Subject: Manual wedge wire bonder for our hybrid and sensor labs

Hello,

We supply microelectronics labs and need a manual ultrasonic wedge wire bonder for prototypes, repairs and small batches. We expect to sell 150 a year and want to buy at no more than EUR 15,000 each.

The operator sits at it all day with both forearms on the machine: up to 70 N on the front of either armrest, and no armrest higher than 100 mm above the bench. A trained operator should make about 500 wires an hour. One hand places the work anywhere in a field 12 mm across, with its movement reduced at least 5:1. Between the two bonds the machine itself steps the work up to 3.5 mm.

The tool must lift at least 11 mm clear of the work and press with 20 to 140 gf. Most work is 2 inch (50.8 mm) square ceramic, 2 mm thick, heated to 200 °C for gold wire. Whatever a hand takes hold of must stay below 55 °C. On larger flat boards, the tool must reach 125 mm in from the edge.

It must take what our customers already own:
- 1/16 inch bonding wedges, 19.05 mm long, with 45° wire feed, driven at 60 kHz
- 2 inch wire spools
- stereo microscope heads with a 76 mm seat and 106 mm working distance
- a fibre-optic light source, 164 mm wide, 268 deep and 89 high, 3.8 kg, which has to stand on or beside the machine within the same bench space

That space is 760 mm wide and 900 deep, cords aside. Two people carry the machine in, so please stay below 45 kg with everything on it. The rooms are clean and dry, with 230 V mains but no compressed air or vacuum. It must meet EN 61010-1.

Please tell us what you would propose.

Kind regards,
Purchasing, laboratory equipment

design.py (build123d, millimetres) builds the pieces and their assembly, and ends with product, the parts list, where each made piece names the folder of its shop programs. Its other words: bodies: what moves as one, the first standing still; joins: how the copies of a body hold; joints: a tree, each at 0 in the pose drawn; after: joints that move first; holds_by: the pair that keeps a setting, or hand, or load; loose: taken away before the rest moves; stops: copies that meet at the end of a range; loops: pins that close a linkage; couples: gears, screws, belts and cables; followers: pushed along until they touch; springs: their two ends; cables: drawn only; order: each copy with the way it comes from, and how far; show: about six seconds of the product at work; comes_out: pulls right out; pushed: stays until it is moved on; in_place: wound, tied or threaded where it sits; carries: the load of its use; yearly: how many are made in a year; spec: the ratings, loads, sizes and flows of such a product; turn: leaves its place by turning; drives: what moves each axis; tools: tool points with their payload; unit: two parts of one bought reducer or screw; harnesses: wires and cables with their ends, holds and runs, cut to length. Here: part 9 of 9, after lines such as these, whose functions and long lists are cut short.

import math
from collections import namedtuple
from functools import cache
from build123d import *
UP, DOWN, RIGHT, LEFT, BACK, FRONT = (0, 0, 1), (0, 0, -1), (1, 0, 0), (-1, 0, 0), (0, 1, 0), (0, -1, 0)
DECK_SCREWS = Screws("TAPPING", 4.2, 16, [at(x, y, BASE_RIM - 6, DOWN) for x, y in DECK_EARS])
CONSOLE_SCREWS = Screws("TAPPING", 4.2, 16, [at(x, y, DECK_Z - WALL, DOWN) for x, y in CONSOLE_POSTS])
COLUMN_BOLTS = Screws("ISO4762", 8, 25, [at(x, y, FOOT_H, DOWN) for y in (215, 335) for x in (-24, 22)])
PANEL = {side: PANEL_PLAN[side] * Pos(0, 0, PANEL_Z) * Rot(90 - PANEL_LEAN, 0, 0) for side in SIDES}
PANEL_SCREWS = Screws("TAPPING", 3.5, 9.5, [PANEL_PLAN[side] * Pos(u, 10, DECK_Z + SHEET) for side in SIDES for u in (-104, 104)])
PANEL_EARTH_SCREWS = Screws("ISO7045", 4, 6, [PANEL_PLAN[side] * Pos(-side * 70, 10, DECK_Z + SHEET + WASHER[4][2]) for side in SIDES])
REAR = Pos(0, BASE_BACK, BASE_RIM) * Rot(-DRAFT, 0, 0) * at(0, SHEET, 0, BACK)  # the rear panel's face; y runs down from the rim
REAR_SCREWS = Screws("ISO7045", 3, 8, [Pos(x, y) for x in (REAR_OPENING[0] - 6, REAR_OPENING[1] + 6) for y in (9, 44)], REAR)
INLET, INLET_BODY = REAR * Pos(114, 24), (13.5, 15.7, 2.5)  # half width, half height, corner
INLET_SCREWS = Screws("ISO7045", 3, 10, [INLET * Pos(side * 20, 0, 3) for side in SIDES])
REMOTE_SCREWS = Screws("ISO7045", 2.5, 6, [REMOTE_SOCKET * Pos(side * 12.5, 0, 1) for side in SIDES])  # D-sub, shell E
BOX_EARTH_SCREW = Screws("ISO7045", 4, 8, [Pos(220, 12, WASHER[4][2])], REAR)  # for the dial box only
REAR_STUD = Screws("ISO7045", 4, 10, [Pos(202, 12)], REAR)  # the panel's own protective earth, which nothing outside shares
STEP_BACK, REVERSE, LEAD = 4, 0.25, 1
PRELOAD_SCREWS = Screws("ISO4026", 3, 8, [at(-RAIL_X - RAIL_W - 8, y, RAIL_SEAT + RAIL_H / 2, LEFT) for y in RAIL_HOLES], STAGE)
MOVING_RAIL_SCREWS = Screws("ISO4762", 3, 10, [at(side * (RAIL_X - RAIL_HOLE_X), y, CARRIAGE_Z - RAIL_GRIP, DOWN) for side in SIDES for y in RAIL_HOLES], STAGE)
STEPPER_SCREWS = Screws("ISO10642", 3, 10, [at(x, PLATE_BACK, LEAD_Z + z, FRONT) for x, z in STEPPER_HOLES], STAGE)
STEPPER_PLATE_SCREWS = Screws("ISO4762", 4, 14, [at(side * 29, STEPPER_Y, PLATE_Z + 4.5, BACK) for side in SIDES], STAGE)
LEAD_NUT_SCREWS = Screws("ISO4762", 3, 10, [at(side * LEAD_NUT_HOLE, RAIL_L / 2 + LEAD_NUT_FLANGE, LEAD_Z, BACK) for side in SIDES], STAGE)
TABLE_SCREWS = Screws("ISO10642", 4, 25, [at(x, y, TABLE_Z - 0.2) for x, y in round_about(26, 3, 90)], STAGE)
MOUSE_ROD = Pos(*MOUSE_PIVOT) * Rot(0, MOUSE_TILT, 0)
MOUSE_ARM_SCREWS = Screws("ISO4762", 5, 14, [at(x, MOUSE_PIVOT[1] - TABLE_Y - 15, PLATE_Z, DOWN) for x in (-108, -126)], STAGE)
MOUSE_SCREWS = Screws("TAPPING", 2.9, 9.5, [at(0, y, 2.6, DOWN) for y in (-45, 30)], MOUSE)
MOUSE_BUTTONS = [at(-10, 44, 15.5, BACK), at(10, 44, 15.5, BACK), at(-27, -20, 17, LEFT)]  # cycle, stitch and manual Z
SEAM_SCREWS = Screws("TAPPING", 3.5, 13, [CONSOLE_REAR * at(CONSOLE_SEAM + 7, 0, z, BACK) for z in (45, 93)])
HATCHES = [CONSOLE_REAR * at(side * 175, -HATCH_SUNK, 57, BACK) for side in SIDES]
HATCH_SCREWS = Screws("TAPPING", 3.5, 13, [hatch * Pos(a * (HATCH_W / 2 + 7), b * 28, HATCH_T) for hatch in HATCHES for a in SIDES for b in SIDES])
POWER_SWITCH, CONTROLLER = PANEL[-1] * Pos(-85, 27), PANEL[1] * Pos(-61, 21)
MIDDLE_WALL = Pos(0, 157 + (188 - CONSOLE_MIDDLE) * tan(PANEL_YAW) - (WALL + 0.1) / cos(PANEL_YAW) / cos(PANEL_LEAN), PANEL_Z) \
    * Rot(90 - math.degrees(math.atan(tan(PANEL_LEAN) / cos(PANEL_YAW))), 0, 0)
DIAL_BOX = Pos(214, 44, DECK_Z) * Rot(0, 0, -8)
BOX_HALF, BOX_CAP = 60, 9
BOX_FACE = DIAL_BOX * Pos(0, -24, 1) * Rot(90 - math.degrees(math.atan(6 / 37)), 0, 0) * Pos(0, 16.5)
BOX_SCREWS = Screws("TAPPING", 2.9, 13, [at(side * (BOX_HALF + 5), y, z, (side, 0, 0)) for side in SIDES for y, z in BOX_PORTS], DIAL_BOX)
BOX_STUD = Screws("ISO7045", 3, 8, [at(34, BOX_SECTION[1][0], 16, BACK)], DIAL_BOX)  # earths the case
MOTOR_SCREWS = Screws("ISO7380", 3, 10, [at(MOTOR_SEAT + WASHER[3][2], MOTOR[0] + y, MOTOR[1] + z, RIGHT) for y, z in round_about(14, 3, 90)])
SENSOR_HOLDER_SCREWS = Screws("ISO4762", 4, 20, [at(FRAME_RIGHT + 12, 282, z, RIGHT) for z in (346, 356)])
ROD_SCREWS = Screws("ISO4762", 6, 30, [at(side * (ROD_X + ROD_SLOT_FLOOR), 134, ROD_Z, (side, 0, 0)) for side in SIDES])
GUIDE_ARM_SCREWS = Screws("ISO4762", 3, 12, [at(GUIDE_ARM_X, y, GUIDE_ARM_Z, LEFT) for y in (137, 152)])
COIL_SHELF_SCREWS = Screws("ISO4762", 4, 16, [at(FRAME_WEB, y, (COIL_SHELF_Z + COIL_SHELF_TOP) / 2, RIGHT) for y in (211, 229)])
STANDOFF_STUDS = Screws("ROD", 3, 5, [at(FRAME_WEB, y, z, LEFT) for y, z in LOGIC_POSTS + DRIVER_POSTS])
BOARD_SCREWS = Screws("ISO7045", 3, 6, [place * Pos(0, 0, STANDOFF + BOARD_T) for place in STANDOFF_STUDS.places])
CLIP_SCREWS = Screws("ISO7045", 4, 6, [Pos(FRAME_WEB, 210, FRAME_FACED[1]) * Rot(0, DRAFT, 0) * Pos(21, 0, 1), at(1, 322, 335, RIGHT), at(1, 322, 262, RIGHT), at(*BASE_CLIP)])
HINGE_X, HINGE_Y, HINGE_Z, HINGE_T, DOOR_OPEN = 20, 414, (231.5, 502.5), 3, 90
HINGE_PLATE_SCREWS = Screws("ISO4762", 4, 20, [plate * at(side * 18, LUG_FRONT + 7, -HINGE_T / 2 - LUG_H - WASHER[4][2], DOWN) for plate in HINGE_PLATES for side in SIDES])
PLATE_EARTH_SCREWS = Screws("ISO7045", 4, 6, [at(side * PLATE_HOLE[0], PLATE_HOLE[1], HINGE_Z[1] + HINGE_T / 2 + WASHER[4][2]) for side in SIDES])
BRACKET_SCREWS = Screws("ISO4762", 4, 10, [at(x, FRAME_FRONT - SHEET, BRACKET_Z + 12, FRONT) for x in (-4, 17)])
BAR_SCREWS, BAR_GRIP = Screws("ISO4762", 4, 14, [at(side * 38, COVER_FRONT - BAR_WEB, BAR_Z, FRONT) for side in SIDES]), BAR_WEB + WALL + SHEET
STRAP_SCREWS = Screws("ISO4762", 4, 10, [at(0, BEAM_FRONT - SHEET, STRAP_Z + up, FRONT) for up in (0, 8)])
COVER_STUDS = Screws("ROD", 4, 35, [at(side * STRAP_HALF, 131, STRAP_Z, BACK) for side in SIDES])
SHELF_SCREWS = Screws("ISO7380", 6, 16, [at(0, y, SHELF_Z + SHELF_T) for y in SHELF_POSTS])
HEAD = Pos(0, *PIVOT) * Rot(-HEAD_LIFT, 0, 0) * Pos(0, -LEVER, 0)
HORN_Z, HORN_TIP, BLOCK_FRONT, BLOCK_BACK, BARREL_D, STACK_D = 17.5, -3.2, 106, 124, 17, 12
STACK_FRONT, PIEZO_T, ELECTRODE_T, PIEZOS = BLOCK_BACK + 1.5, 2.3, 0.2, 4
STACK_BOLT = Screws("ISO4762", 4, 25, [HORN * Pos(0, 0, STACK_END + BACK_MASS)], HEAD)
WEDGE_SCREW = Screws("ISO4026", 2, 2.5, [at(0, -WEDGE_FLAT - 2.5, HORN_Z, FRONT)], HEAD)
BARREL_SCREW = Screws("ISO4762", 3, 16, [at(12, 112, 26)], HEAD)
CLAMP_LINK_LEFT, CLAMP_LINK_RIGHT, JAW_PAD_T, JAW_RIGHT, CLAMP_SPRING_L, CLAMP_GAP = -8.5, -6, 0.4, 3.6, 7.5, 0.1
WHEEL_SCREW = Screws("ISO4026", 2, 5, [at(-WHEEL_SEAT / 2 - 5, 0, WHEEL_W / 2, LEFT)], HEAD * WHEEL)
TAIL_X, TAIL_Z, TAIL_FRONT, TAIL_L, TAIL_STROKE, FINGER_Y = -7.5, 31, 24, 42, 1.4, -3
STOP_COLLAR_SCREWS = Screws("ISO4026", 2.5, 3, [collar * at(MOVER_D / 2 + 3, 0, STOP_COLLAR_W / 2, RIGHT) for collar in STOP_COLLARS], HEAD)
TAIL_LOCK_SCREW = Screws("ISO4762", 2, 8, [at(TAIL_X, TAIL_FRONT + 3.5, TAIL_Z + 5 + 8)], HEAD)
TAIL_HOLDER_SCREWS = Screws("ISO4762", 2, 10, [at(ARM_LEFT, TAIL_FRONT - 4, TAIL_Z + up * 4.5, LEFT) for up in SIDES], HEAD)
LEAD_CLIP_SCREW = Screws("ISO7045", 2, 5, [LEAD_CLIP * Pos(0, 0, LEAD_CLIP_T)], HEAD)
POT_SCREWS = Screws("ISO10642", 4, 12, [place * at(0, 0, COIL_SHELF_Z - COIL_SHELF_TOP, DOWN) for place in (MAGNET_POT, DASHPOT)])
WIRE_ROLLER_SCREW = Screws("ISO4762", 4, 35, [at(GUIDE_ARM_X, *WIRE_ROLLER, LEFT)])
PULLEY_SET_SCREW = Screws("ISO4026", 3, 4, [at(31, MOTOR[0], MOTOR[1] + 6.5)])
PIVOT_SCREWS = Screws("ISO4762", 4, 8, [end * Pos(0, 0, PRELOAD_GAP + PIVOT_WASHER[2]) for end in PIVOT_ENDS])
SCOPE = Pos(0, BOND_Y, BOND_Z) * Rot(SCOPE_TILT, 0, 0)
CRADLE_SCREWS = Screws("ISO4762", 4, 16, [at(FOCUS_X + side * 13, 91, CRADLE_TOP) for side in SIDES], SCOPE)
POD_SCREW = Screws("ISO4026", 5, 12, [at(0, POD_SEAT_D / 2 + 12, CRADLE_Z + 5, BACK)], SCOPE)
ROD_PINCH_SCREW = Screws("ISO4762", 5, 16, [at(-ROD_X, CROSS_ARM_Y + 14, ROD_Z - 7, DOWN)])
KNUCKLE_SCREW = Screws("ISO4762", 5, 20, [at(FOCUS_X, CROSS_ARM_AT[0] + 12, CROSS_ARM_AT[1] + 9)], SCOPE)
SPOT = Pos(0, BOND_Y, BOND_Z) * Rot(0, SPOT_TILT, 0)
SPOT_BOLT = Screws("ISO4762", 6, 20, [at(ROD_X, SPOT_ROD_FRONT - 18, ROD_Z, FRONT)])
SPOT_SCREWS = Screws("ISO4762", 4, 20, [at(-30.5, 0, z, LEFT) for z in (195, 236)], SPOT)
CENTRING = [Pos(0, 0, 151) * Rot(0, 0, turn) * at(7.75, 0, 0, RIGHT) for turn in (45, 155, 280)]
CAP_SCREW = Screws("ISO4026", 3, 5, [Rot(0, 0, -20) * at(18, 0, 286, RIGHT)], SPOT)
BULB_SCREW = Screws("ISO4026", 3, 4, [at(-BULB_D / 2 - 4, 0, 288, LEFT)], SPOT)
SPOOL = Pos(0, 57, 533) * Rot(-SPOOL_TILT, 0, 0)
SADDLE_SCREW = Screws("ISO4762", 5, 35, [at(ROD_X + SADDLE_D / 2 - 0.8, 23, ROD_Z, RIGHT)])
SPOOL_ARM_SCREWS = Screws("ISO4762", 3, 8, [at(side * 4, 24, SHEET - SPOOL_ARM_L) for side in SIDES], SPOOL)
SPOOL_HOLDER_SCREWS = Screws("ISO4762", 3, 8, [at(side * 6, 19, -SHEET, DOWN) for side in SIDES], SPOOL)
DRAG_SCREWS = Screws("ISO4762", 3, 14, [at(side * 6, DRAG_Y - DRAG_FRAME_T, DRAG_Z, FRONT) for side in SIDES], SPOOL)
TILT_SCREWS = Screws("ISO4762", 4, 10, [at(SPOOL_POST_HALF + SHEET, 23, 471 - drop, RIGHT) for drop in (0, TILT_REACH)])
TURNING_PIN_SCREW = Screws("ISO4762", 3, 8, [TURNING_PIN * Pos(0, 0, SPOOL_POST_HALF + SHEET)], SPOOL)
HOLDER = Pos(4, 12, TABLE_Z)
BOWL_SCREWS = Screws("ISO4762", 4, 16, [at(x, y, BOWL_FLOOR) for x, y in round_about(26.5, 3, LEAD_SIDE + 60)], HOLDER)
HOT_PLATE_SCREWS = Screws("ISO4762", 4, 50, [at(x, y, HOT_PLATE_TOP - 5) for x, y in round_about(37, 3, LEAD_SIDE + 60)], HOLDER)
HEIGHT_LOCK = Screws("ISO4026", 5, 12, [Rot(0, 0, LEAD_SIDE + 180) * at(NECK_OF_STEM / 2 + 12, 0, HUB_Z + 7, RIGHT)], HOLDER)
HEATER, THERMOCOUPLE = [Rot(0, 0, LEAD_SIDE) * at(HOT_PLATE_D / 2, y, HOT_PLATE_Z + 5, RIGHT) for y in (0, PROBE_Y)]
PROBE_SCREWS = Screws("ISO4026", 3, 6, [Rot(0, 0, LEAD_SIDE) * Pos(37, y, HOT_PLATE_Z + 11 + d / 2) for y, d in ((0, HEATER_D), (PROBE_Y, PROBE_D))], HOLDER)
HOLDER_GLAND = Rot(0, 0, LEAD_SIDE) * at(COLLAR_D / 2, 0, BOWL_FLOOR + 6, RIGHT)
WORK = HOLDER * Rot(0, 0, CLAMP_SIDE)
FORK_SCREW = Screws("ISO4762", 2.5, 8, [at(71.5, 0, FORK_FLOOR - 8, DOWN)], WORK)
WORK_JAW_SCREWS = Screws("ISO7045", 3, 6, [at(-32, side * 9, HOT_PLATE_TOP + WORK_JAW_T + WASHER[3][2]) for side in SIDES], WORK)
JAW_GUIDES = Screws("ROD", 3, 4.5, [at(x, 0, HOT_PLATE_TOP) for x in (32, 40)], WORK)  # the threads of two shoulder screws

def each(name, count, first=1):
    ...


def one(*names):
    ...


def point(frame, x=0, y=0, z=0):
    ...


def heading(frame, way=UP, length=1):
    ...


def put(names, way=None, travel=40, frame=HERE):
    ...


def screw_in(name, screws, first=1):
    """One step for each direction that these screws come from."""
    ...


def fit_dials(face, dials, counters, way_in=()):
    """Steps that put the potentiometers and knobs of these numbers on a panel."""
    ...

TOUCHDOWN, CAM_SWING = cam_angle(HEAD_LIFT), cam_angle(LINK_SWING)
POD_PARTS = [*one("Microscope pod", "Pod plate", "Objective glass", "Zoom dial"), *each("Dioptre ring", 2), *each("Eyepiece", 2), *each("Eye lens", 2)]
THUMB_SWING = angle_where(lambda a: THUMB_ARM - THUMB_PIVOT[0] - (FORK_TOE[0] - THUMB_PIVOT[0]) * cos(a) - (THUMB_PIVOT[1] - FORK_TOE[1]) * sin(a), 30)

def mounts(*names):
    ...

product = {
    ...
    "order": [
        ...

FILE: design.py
        {"group": "column", "steps": [  # all that is pressed goes in while the frame lies under the press
            put("Column frame"),
            put(["Pivot shaft", "Lifter stud", "Lifter stop", "Head stop"], LEFT, 60),
            put(["Bearing inner ring-5", "Bearing outer ring-5"], LEFT),
            put("Frame sleeve", RIGHT),
            put(["Bearing inner ring-6", "Bearing outer ring-6"], RIGHT),
            put("Cam shaft", LEFT, 60),
            put("Cam spacer", RIGHT),
            put(["Height cam", "Spring post"], RIGHT),
            put(mounts("behind"), BACK),
            put(mounts("trunk", "head"), LEFT),
            put(mounts("pocket"), UP, 10),
            put(mounts("window", "lamp", "contact", "leg"), RIGHT),
            put(each("Hinge plate", 2), BACK),
            *screw_in("Hinge plate washer", HINGE_PLATE_SCREWS),
            *screw_in("Hinge plate screw", HINGE_PLATE_SCREWS),
            put(each("Hinge plate nut", 2), UP, 10),
            put(each("Hinge plate nut", 2, 3), DOWN, 10)]},
        put("@column", UP, 80),  # on the empty base, which stands on trestles
        *screw_in("Column bolt", COLUMN_BOLTS),
        put([*each("Race pad", 3), "Transformer", "Motherboard", *each("Earth washer", 3), *each("Roller spacer", 2), *each("Roller arm", 2)], UP, 80),
        put([*each("Roller spring", 2), *each("Roller shim", 2)], UP, 80),
        put(["Transformer bolt", *each("Earth screw", 3), *each("Motherboard screw", 6), *each("Roller arm screw", 4)], UP, 80),
        {"group": "rear panel", "steps": [
            put("Rear panel"),
            put("Clinch nut-5", DOWN, 10, REAR),
            put(["Mains inlet", "Heater fuse holder", "Remote socket"], UP, 40, REAR),
            put("Fuse holder nut", DOWN, 30, REAR),
            *screw_in("Remote socket screw", REMOTE_SCREWS),
            put("Earth washer-6", UP, 10, REAR),
            *screw_in("Box earth screw", BOX_EARTH_SCREW),
            *screw_in("Rear earth stud", REAR_STUD),
            put("Earth washer-9", DOWN, 10, REAR),
            *screw_in("Inlet screw", INLET_SCREWS),
            put(["Rear earth nut", *each("Inlet nut", 2)], DOWN, 10, REAR)]},
        put("@rear panel", UP, 40, REAR),
        *screw_in("Rear panel screw", REAR_SCREWS),
        {"group": "cross", "steps": [put("Cross hub"), put("Cross shaft", RIGHT, 125), put("Cross rod-1", FRONT, 20), put("Cross rod-2", BACK, 20)]},
        {"group": "y drive", "steps": [put(["Y stepper", "Y lead screw", "Y lead nut"]), {"put": one("Stepper plate"), "path": [[0, -5, 0], [0, 0, -50]]}, *screw_in("Stepper screw", STEPPER_SCREWS)]},
        {"group": "carriage", "steps": [put("Carriage"), put(each("Moving rail", 2), DOWN), *screw_in("Moving rail screw", MOVING_RAIL_SCREWS)]},
        {"group": "mouse arm", "steps": [put("Mouse arm"), put(["Swivel ring-2", "Swivel ball-2"], UP)]},
        {"group": "manipulator", "steps": [
            put("Manipulator plate"),
            put([*each("Race pad", 3, 4), *each("Roller spacer", 2, 3), *each("Roller arm", 2, 3)], DOWN),
            put([*each("Roller arm screw", 4, 5), *each("Guide roller", 2, 5), *each("Roller spring", 2, 3), *each("Roller shim", 2, 3)], DOWN),
            {"put": ["@cross"], "path": [[3, 0, 0], [0, 0, -30]]},
            {"put": each("Guide roller", 2, 7), "path": [[3, 0, 0], [0, 0, -30]]},
            put([*each("Fixed roller screw", 2, 3), *each("Roller screw", 2, 3)], DOWN),
            put("@mouse arm", UP),
            *screw_in("Mouse arm screw", MOUSE_ARM_SCREWS),
            put([*each("Fixed rail", 2), "Preload bar", *each("Limit switch", 2), *each("Limit plunger", 2)], UP),
            put([*each("Fixed rail screw", 8), *each("Preload bar screw", 3), *each("Limit switch screw", 4)], UP),
            put("@carriage", BACK, 150),
            *screw_in("Rail preload screw", PRELOAD_SCREWS),
            put("Stage stop", DOWN),
            put("@y drive", BACK, 80),
            *screw_in("Stepper plate screw", STEPPER_PLATE_SCREWS),
            *screw_in("Lead nut screw", LEAD_NUT_SCREWS),
            put(["Limit dog", "Table post", *mounts("table")], UP),
            put([*each("Dog screw", 2), *each("Table post screw", 3)], UP, 60)]},
        put(each("Guide roller", 2, 3), UP, 60),
        put([*each("Roller screw", 2), *each("Ball", 3)], UP, 60),
        {"put": ["@manipulator"], "path": [[0, -3, 0], [0, 0, 100]]},
        # The fixed rollers slide in under the plate and are screwed down through it; without them the manipulator lifts out again
        {"put": ["Guide roller-1"], "path": [[0, -50, 0], [-45, 0, 0], [0, 0, 80]]},
        {"put": ["Guide roller-2"], "path": [[0, -3, 0], [40, 0, 0], [0, 0, 80]]},
        put(each("Fixed roller screw", 2), UP, 60),
        {"put": one("Deck"), "path": [[0, 0, 28], [0, -420, 0]]},
        *screw_in("Deck screw", DECK_SCREWS),
        put(mounts("mains4", "heater", "deck"), UP),
        put("Mouse pad", UP),
        {"group": "mouse rod", "steps": [put(["Swivel ring-3", "Swivel ball-3"]), put("Mouse rod", DOWN, 20, MOUSE_ROD)]},
        {"group": "mouse", "steps": [
            put("Mouse sole"),
            {"put": ["@mouse rod"], "path": [[0, 0, 5], heading(MOUSE_ROD, UP, 105)]},
            put(mounts("buttons"), UP),
            put("Mouse shell", UP),
            *screw_in("Mouse screw", MOUSE_SCREWS),
            *[put(button, UP, 15, place) for button, place in zip(each("Mouse button", 3), MOUSE_BUTTONS)]]},
        put("@mouse", UP, 90, MOUSE_ROD),
        put("Mouse rod circlip", DOWN, 10, MOUSE_ROD),
        {"group": "left panel", "steps": [
            put("Left panel"),
            put("Clinch nut-1", DOWN, 10),
            put(mounts("left"), DOWN, 10, PANEL[-1]),
            *fit_dials(PANEL[-1], range(1, 7), range(1, 5)),
            *[put([f"Switch housing-{k}", f"Switch rocker-{k}"], UP, 25, PANEL[-1]) for k in (1, 2, 3)],
            put(["Power switch", "Power rocker"], UP, 25, PANEL[-1]),
            put(each("Indicator", 3), UP, 15, PANEL[-1])]},
        {"group": "right panel", "steps": [
            put("Right panel"),
            put("Clinch nut-2", DOWN, 10),
            put(mounts("right"), DOWN, 10, PANEL[1]),
            *fit_dials(PANEL[1], range(7, 12), []),
            *[put([f"Switch housing-{k}", f"Switch rocker-{k}"], UP, 25, PANEL[1]) for k in (4, 5, 6)],
            put(["Temperature controller", "Controller display"], UP, 75, PANEL[1])]},
        put("@left panel", UP),
        put("@right panel", UP),
        *screw_in("Panel screw", PANEL_SCREWS),
        put(each("Earth washer", 2, 4), UP, 5),
        *screw_in("Panel earth screw", PANEL_EARTH_SCREWS),
        put("Inlet boot", DOWN, 21, INLET),
        put("Switch boot", DOWN, 25, POWER_SWITCH),
        put("Link spring", RIGHT),
        {"group": "height link", "steps": [
            put("Height link"),
            put(["Bearing inner ring-3", "Bearing outer ring-3"], LEFT),
            put("Link sleeve", RIGHT),
            put(["Bearing inner ring-4", "Bearing outer ring-4"], RIGHT),
            put(["Follower inner ring", "Follower outer ring"], LEFT),
            put(["Follower screw", "Link spring pin"], LEFT),
            put("Follower nut", RIGHT),
            put("Levelling screw", DOWN),
            put("Levelling nut", UP, 15)]},
        put("@height link", RIGHT),
        put("Cam pulley", RIGHT),
        put("Pulley screw", RIGHT),
        put(["Z motor", "Z motor shaft"], LEFT, 70),
        *screw_in("Z motor washer", MOTOR_SCREWS),
        *screw_in("Z motor screw", MOTOR_SCREWS),
        put("Motor pulley", RIGHT),
        *screw_in("Pulley set screw", PULLEY_SET_SCREW),
        {"put": one("Belt"), "in_place": "wound"},
        put("Sensor holder", RIGHT),
        *screw_in("Sensor holder screw", SENSOR_HOLDER_SCREWS),
        put(["LVDT", "LVDT core"], BACK, 45),
        put("Core end", FRONT, 12),
        put(["Core pin", "Sensor pinch screw"], RIGHT),
        {"group": "transducer", "steps": [
            put("Horn"),
            put("Horn barrel", FRONT, 125, HEAD),
            put("Stack sleeve", BACK, 15, HEAD),
            put("Electrode", BACK, 15, HEAD),
            *[put(copy, BACK, 15, HEAD) for pair in zip(each("Piezo ring", PIEZOS), each("Electrode", PIEZOS, 2)) for copy in pair],
            put("Back mass", BACK, 15, HEAD),
            *screw_in("Stack bolt", STACK_BOLT)]},
        {"group": "wire clamp", "steps": [
            put("Clamp link"),
            put(["Clamp solenoid", "Clamp plunger"], LEFT),
            put("Wire eyelet", RIGHT),
            put(["Fixed jaw", "Clamp spring pin"], RIGHT),
            put(["Jaw pad-1", "Jaw pin", "Jaw stud"], RIGHT),
            {"group": "jaw", "steps": [put("Moving jaw"), put("Jaw pad-2", LEFT)]},
            *[put(name, RIGHT) for name in ("@jaw", "Jaw spring", "Force nut-1", "Force nut washer", "Force nut-2")]]},
        {"group": "tail motor", "steps": [put("Tail motor holder"), put("Holder spring pin", RIGHT), put(["Tail motor", "Tail mover"], BACK, 20, HEAD),
                                          *screw_in("Tail lock screw", TAIL_LOCK_SCREW), put("Stop collar-1", FRONT, 12, HEAD), put("Stop collar-2", BACK, 12, HEAD),
                                          *screw_in("Stop collar screw", STOP_COLLAR_SCREWS)]},
        {"group": "head", "steps": [
            put("Head lever"),
            put(["Bearing inner ring-1", "Bearing outer ring-1"], LEFT),
            put("Head sleeve", RIGHT),
            put(["Bearing inner ring-2", "Bearing outer ring-2"], RIGHT),
            put(["Contact bush", "Clamp bush"], RIGHT),
            put("Contact pin", RIGHT),
            put(mounts("block"), UP, 10, HEAD),
            put("Lead clip", RIGHT),
            *screw_in("Lead clip screw", LEAD_CLIP_SCREW),
            put("@tail motor", RIGHT),
            *screw_in("Tail holder screw", TAIL_HOLDER_SCREWS),
            put(each("Push rod nut", 2), RIGHT),
            put("Push rod", FRONT, 135, HEAD),
            put("@wire clamp", DOWN, 40, HEAD),
            put("Axle spring", FRONT, 20, HEAD),
            put("Clamp axle", RIGHT),
            put("Alignment wheel", LEFT),
            *screw_in("Wheel screw", WHEEL_SCREW),
            put("Tail spring", RIGHT),
            put("@transducer", BACK, 130, HEAD),
            *screw_in("Barrel screw", BARREL_SCREW),
            put("Wedge", DOWN, 10, HEAD),
            *screw_in("Wedge screw", WEDGE_SCREW),
            *[put(each(name, 2), BACK, 70, HEAD) for name in ("Weight rod", "Weight nut", "Counterweight")]]},
        {"put": ["@head"], "path": [[-26, 0, 0], [0, -160, 0]]},
        *screw_in("Preload washer", PIVOT_SCREWS),
        *screw_in("Pivot washer", PIVOT_SCREWS),
        *screw_in("Pivot screw", PIVOT_SCREWS),
        {"group": "force coil", "steps": [put("Coil former"), put("Force coil", DOWN, 20, HEAD)]},
        {"group": "actuator", "steps": [
            put("Coil shelf"),
            put("Magnet pot", UP),
            put(["Dashpot", "Dashpot piston", "Dashpot rod", "Dashpot rod end"], UP),
            *screw_in("Pot screw", POT_SCREWS),
            put("Force magnet", UP),
            put("Pole piece", UP)]},
        put("@actuator", LEFT, 2),
        *screw_in("Coil shelf screw", COIL_SHELF_SCREWS),
        {"group": "coil plate", "steps": [put("Coil plate"), put("@force coil", DOWN, 20, HEAD), put("Coil screw-1", UP, 20, HEAD)]},
        put("@coil plate", UP, 25),
        put([*each("Coil plate screw", 2), "Coil screw-2"], UP, 20, HEAD),
        put("Guide arm", FRONT, 160),
        *screw_in("Guide arm screw", GUIDE_ARM_SCREWS),
        put("Wire roller", RIGHT),
        *screw_in("Wire roller screw", WIRE_ROLLER_SCREW),
        put("Wire roller nut", RIGHT),
        {"group": "clamp lifter", "steps": [put("Clamp lifter"), put("Clamp lifter finger", RIGHT)]},
        {"group": "tool lifter", "steps": [put("Tool lifter"), put("Tool lifter finger", RIGHT)]},
        *[put(name, LEFT, 60) for name in ("@clamp lifter", "Lifter wave washer-1", "Lifter washer-1", "Lifter wave washer-2", "@tool lifter", "Lifter washer-2", "Lifter nut")],
        *screw_in("Standoff", STANDOFF_STUDS),
        {"put": one("Logic board"), "path": [[-30, 0, 0], [0, 0, 25], [-80, 0, 0]]},
        put("Driver board", LEFT, 100),
        *screw_in("Board screw", BOARD_SCREWS),
        put("Cable clip-1", UP, 8),
        put(each("Trunk clip", 2), RIGHT, 8),
        *screw_in("Cable clip screw", CLIP_SCREWS._replace(places=CLIP_SCREWS.places[:3])),
        put(each("Earth washer", 2, 7), UP, 5),
        *screw_in("Plate earth screw", PLATE_EARTH_SCREWS),
        {"group": "cover bracket", "steps": [put("Cover bracket"), put(each("Clinch nut", 2, 3), BACK, 10)]},
        put("@cover bracket", FRONT, 60),
        put("Cover strap", FRONT, 60),
        *screw_in("Cover bracket screw", BRACKET_SCREWS),
        *screw_in("Cover strap screw", STRAP_SCREWS),
        {"group": "front cover", "steps": [put("Front cover"), *screw_in("Cover stud", COVER_STUDS), put(each("Cover nut", 2), BACK, 20),
                                           put("Spotlight socket", FRONT, 15), put("Spotlight socket nut", BACK, 15)]},
        put("@front cover", FRONT, 160),
        put(each("Cover nut", 2, 3), BACK, 12),
        {"group": "bar", "steps": [put("Accessory bar"), put([*each("Bar pin", 2), "Bar knob", "Bar knob stud"], FRONT, 15)]},
        put("@bar", FRONT),
        *screw_in("Bar screw", BAR_SCREWS),
        {"group": "microscope arm", "steps": [put("Microscope rod"), put("Cross arm", LEFT), *screw_in("Rod pinch screw", ROD_PINCH_SCREW)]},
        put("@microscope arm", FRONT, 120),
        put("Spotlight rod", FRONT, 120),
        put("Spotlight plug", FRONT),
        *screw_in("Rod screw", ROD_SCREWS),
        put("Saddle", FRONT),
        {"group": "spool bracket", "steps": [
            put("Tilt plate"),
            put("Spool arm", UP, 20, SPOOL),
            *screw_in("Spool arm screw", SPOOL_ARM_SCREWS),
            put(each("Spool arm nut", 2), DOWN, 6, SPOOL),
            put("Spool post", DOWN, 40),
            *screw_in("Tilt screw", TILT_SCREWS),
            put("Turning pin", LEFT, 20),
            *screw_in("Turning pin screw", TURNING_PIN_SCREW),
            put(["Drag plate", *each("Drag spacer", 2)], FRONT, 20, SPOOL),
            put("Drag leaf", FRONT, 20, SPOOL),
            put("Drag frame", FRONT, 20, SPOOL),
            *screw_in("Drag screw", DRAG_SCREWS),
            put(each("Spool arm nut", 2, 3), BACK, 6, SPOOL),
            put("Spool holder", UP, 20, SPOOL),
            *screw_in("Spool holder screw", SPOOL_HOLDER_SCREWS),
            put("Wire spool", UP, 40, SPOOL),
            put("Spool cap", UP, 20, SPOOL),
            put("Feed tube ring-2", UP, 20, SPOOL),
            put("Feed tube", UP, 60, SPOOL),
            {"put": ["Feed tube ring-1"], "path": [heading(SPOOL, DOWN, 11), heading(SPOOL, FRONT, 20)]},
            put("Wire guide", FRONT),
            put(["Guide thumb screw", "Guide eye"], FRONT)]},
        put("@spool bracket", FRONT),
        *screw_in("Saddle screw", SADDLE_SCREW),
        put("Spool cover", UP, 60, SPOOL),
        {"group": "lens tube", "steps": [put("Lens tube"), put("Spotlight lens", DOWN, 10, SPOT), put("Target reticle", UP, 10, SPOT)]},
        {"group": "spotlight cap", "steps": [put("Spotlight cap"), put("Spotlight bulb", DOWN, 40, SPOT), *screw_in("Bulb screw", BULB_SCREW)]},
        {"group": "spotlight", "steps": [
            put("Spotlight body"),
            put("@lens tube", UP, 220, SPOT),
            *[put(screw, UP, 15, SPOT * place) for screw, place in zip([*each("Centring screw", 2), ["Centring plunger", "Plunger ball"]], CENTRING)],
            put("@spotlight cap", UP, 30, SPOT),
            *screw_in("Spotlight cap screw", CAP_SCREW),
            put("Spotlight block", LEFT, 20, SPOT),
            *screw_in("Spotlight screw", SPOT_SCREWS)]},
        put("@spotlight", FRONT, 60),
        *screw_in("Spotlight bolt", SPOT_BOLT),
        put(["Gooseneck", "Lamp shade", "Lamp bulb"], RIGHT),
        put("Gooseneck nut", LEFT, 12),
        put(["Focus body", "Focus slide", "Focus knob"], LEFT),
        *screw_in("Knuckle screw", KNUCKLE_SCREW),
        put("Cradle", UP, 30, SCOPE),
        *screw_in("Cradle screw", CRADLE_SCREWS),
        put([*POD_PARTS, "Zoom knob", "Zoom cap"], UP, 60, SCOPE),
        *screw_in("Pod screw", POD_SCREW),
        {"group": "right console", "steps": [put("Right console"), put(["Thermocouple socket", "Heater socket", "Socket"], UP, 20, MIDDLE_WALL),
                                             put(["Heater socket nut", "Socket nut"], DOWN, 15, MIDDLE_WALL)]},
        {"put": ["@right console"], "path": [[0, 0, 4], [0, -22, 0], [66, 0, 0], [0, -24, 0], [110, -20, 0], [0, 0, 20]]},
        {"put": one("Left console"), "path": [[0, 0, 4], [0, -24, 0], [-100, -18, 0], [0, 0, 130]]},
        *screw_in("Console seam screw", SEAM_SCREWS),
        *screw_in("Console screw", CONSOLE_SCREWS),
        put("Table carrier", UP, 20),
        put("Table", UP, 20),
        *screw_in("Table screw", TABLE_SCREWS),
        put(each("Hatch", 2), UP, 20, HATCHES[0]),
        *screw_in("Hatch screw", HATCH_SCREWS),
        put(each("Shelf post", 2), UP, 20),
        {"group": "left door", "steps": [put("Left door"), put(["Door magnet-1", "Strap washer-1"], RIGHT, 10), put("Door earth screw-1", RIGHT, 10)]},
        {"group": "right door", "steps": [put("Right door"), put(["Door magnet-2", "Strap washer-2"], LEFT, 10), put("Door earth screw-2", LEFT, 10)]},
        put(each("Hinge nut", 4), UP, 12),
        put("@left door", LEFT, 130),
        put("@right door", RIGHT, 130),
        put(each("Hinge pin", 2), DOWN, 60),
        put(each("Hinge pin", 2, 3), UP),
        put(each("Door stop", 2), DOWN, 60),
        put("Shelf", UP, 10),
        *screw_in("Shelf screw", SHELF_SCREWS),
        {"group": "box socket", "steps": [put("Left box cap"), put("Socket-2", LEFT, 20, DIAL_BOX), put("Socket nut-2", RIGHT, 15, DIAL_BOX)]},
        {"group": "dial box", "steps": [
            put("Dial box"),
            *screw_in("Box earth stud", BOX_STUD),
            *[{"put": [copy], "path": [heading(DIAL_BOX, FRONT, 8), heading(DIAL_BOX, RIGHT, BOX_HALF)]} for copy in ("Strap washer-3", "Box earth nut-1")],
            *fit_dials(BOX_FACE, (12, 13), (5, 6), [heading(DIAL_BOX, RIGHT, 2 * BOX_HALF)]),
            put("@box socket", LEFT, 20, DIAL_BOX),
            put("Right box cap", RIGHT, 20, DIAL_BOX),
            *screw_in("Box screw", BOX_SCREWS),
            put("Box grommet", RIGHT, 15, DIAL_BOX),
            put("Plug", LEFT, 15, DIAL_BOX)]},
        put("@dial box", UP),
        put(each("Eye rod nut", 2), UP, 10),
        put(each("Eye rod", 2), UP),
        put(each("Eye rod nut", 2, 3), DOWN, 25),
        put(["Light source", "Light source face", "Light source switch", "Light source knob", "Light source port"], UP),
        {"put": one("Retaining spring"), "in_place": "opened"},
        {"group": "hot plate", "steps": [
            put("Hot plate"),
            put(["Heater", "Heater head", "Thermocouple"], UP, 75, HOLDER * HEATER),
            put("Thermal cut-out", DOWN, 10),
            *screw_in("Probe screw", PROBE_SCREWS)]},
        {"group": "work clamp", "steps": [put("Clamp fork"), put("Thumb spring", RIGHT, 15, WORK), put("Thumb lever", RIGHT, 25, WORK), put("Thumb lever pin", FRONT, 20, WORK)]},
        {"group": "workholder", "steps": [
            put("Holder foot"),
            put("Holder hub", UP),
            *screw_in("Height lock screw", HEIGHT_LOCK),
            put("Guard ring", UP),
            *screw_in("Guard ring screw", BOWL_SCREWS),
            put("Lead boot", UP, 30, HOLDER * HOLDER_GLAND),
            put(each("Insulator", 3), UP),
            put("Heat shield", UP),
            put(each("Upper insulator", 3), UP),
            put("@hot plate", UP),
            *screw_in("Hot plate screw", HOT_PLATE_SCREWS),
            put("@work clamp", UP),
            *screw_in("Fork screw", FORK_SCREW),
            put("Sliding jaw", UP),
            *screw_in("Jaw guide screw", JAW_GUIDES),
            put("Substrate", UP),
            put("Work jaw", UP),
            put(each("Work jaw washer", 2), UP),
            *screw_in("Work jaw screw", WORK_JAW_SCREWS)]},
        put("@workholder", FRONT, 180),
        {"put": one("Thermocouple plug", "Heater plug"), "path": [heading(MIDDLE_WALL, UP, 13), [0, 0, 32], [0, -30, 0], [-90, 0, 0], [0, -250, 0]]},
    ],

    "show": [
        {"move": {"work clamp": THUMB_SWING}, "seconds": 0.25},
        {"move": {"work clamp": 0}, "seconds": 0.25},
        {"move": {"mouse.turn": -6, "mouse.slide": 22}, "seconds": 0.4},
        {"move": {"mouse.turn": 1, "mouse.slide": -30}, "seconds": 0.4},
        {"move": {"mouse.turn": 0, "mouse.slide": 0}, "seconds": 0.3},
        {"move": {"z cam": TOUCHDOWN - 6}, "seconds": 0.6},  # search
        {"move": {"z cam": TOUCHDOWN, "clamp": CLAMP_GAP}, "seconds": 0.3},  # first bond
        {"move": {"z cam": TOUCHDOWN - 4, "step back": -REVERSE}, "seconds": 0.2},  # kink and reverse
        {"move": {"z cam": 65, "step back": STEP_BACK}, "seconds": 0.6},  # loop and step back
        {"move": {"z cam": TOUCHDOWN, "clamp": 0}, "seconds": 0.5},  # second bond
        {"move": {"tear and tail": TAIL_STROKE / 2}, "seconds": 0.2},  # tear
        {"move": {"z cam": 0, "tear and tail": 0, "step back": 0}, "seconds": 0.6},  # reset and feed the tail
        {"move": {"right door": DOOR_OPEN - 10}, "seconds": 0.7},
        {"move": {"z cam": TOUCHDOWN}, "seconds": 0.5},
        {"move": {"z cam": 0}, "seconds": 0.5},
        {"move": {"right door": 0}, "seconds": 0.6},
    ],
    "spec": {"grams": 39000, "size": [680, None, None], "volts": 230, "watts": 250, "range_c": [20, 250], "hot": {"Heater-1": 300},
             "mates": [["Horn-1", "bond horn", point(HEAD, z=HORN_Z - 2), heading(HEAD, DOWN)], ["Wedge-1", "bond tool"]]},
}
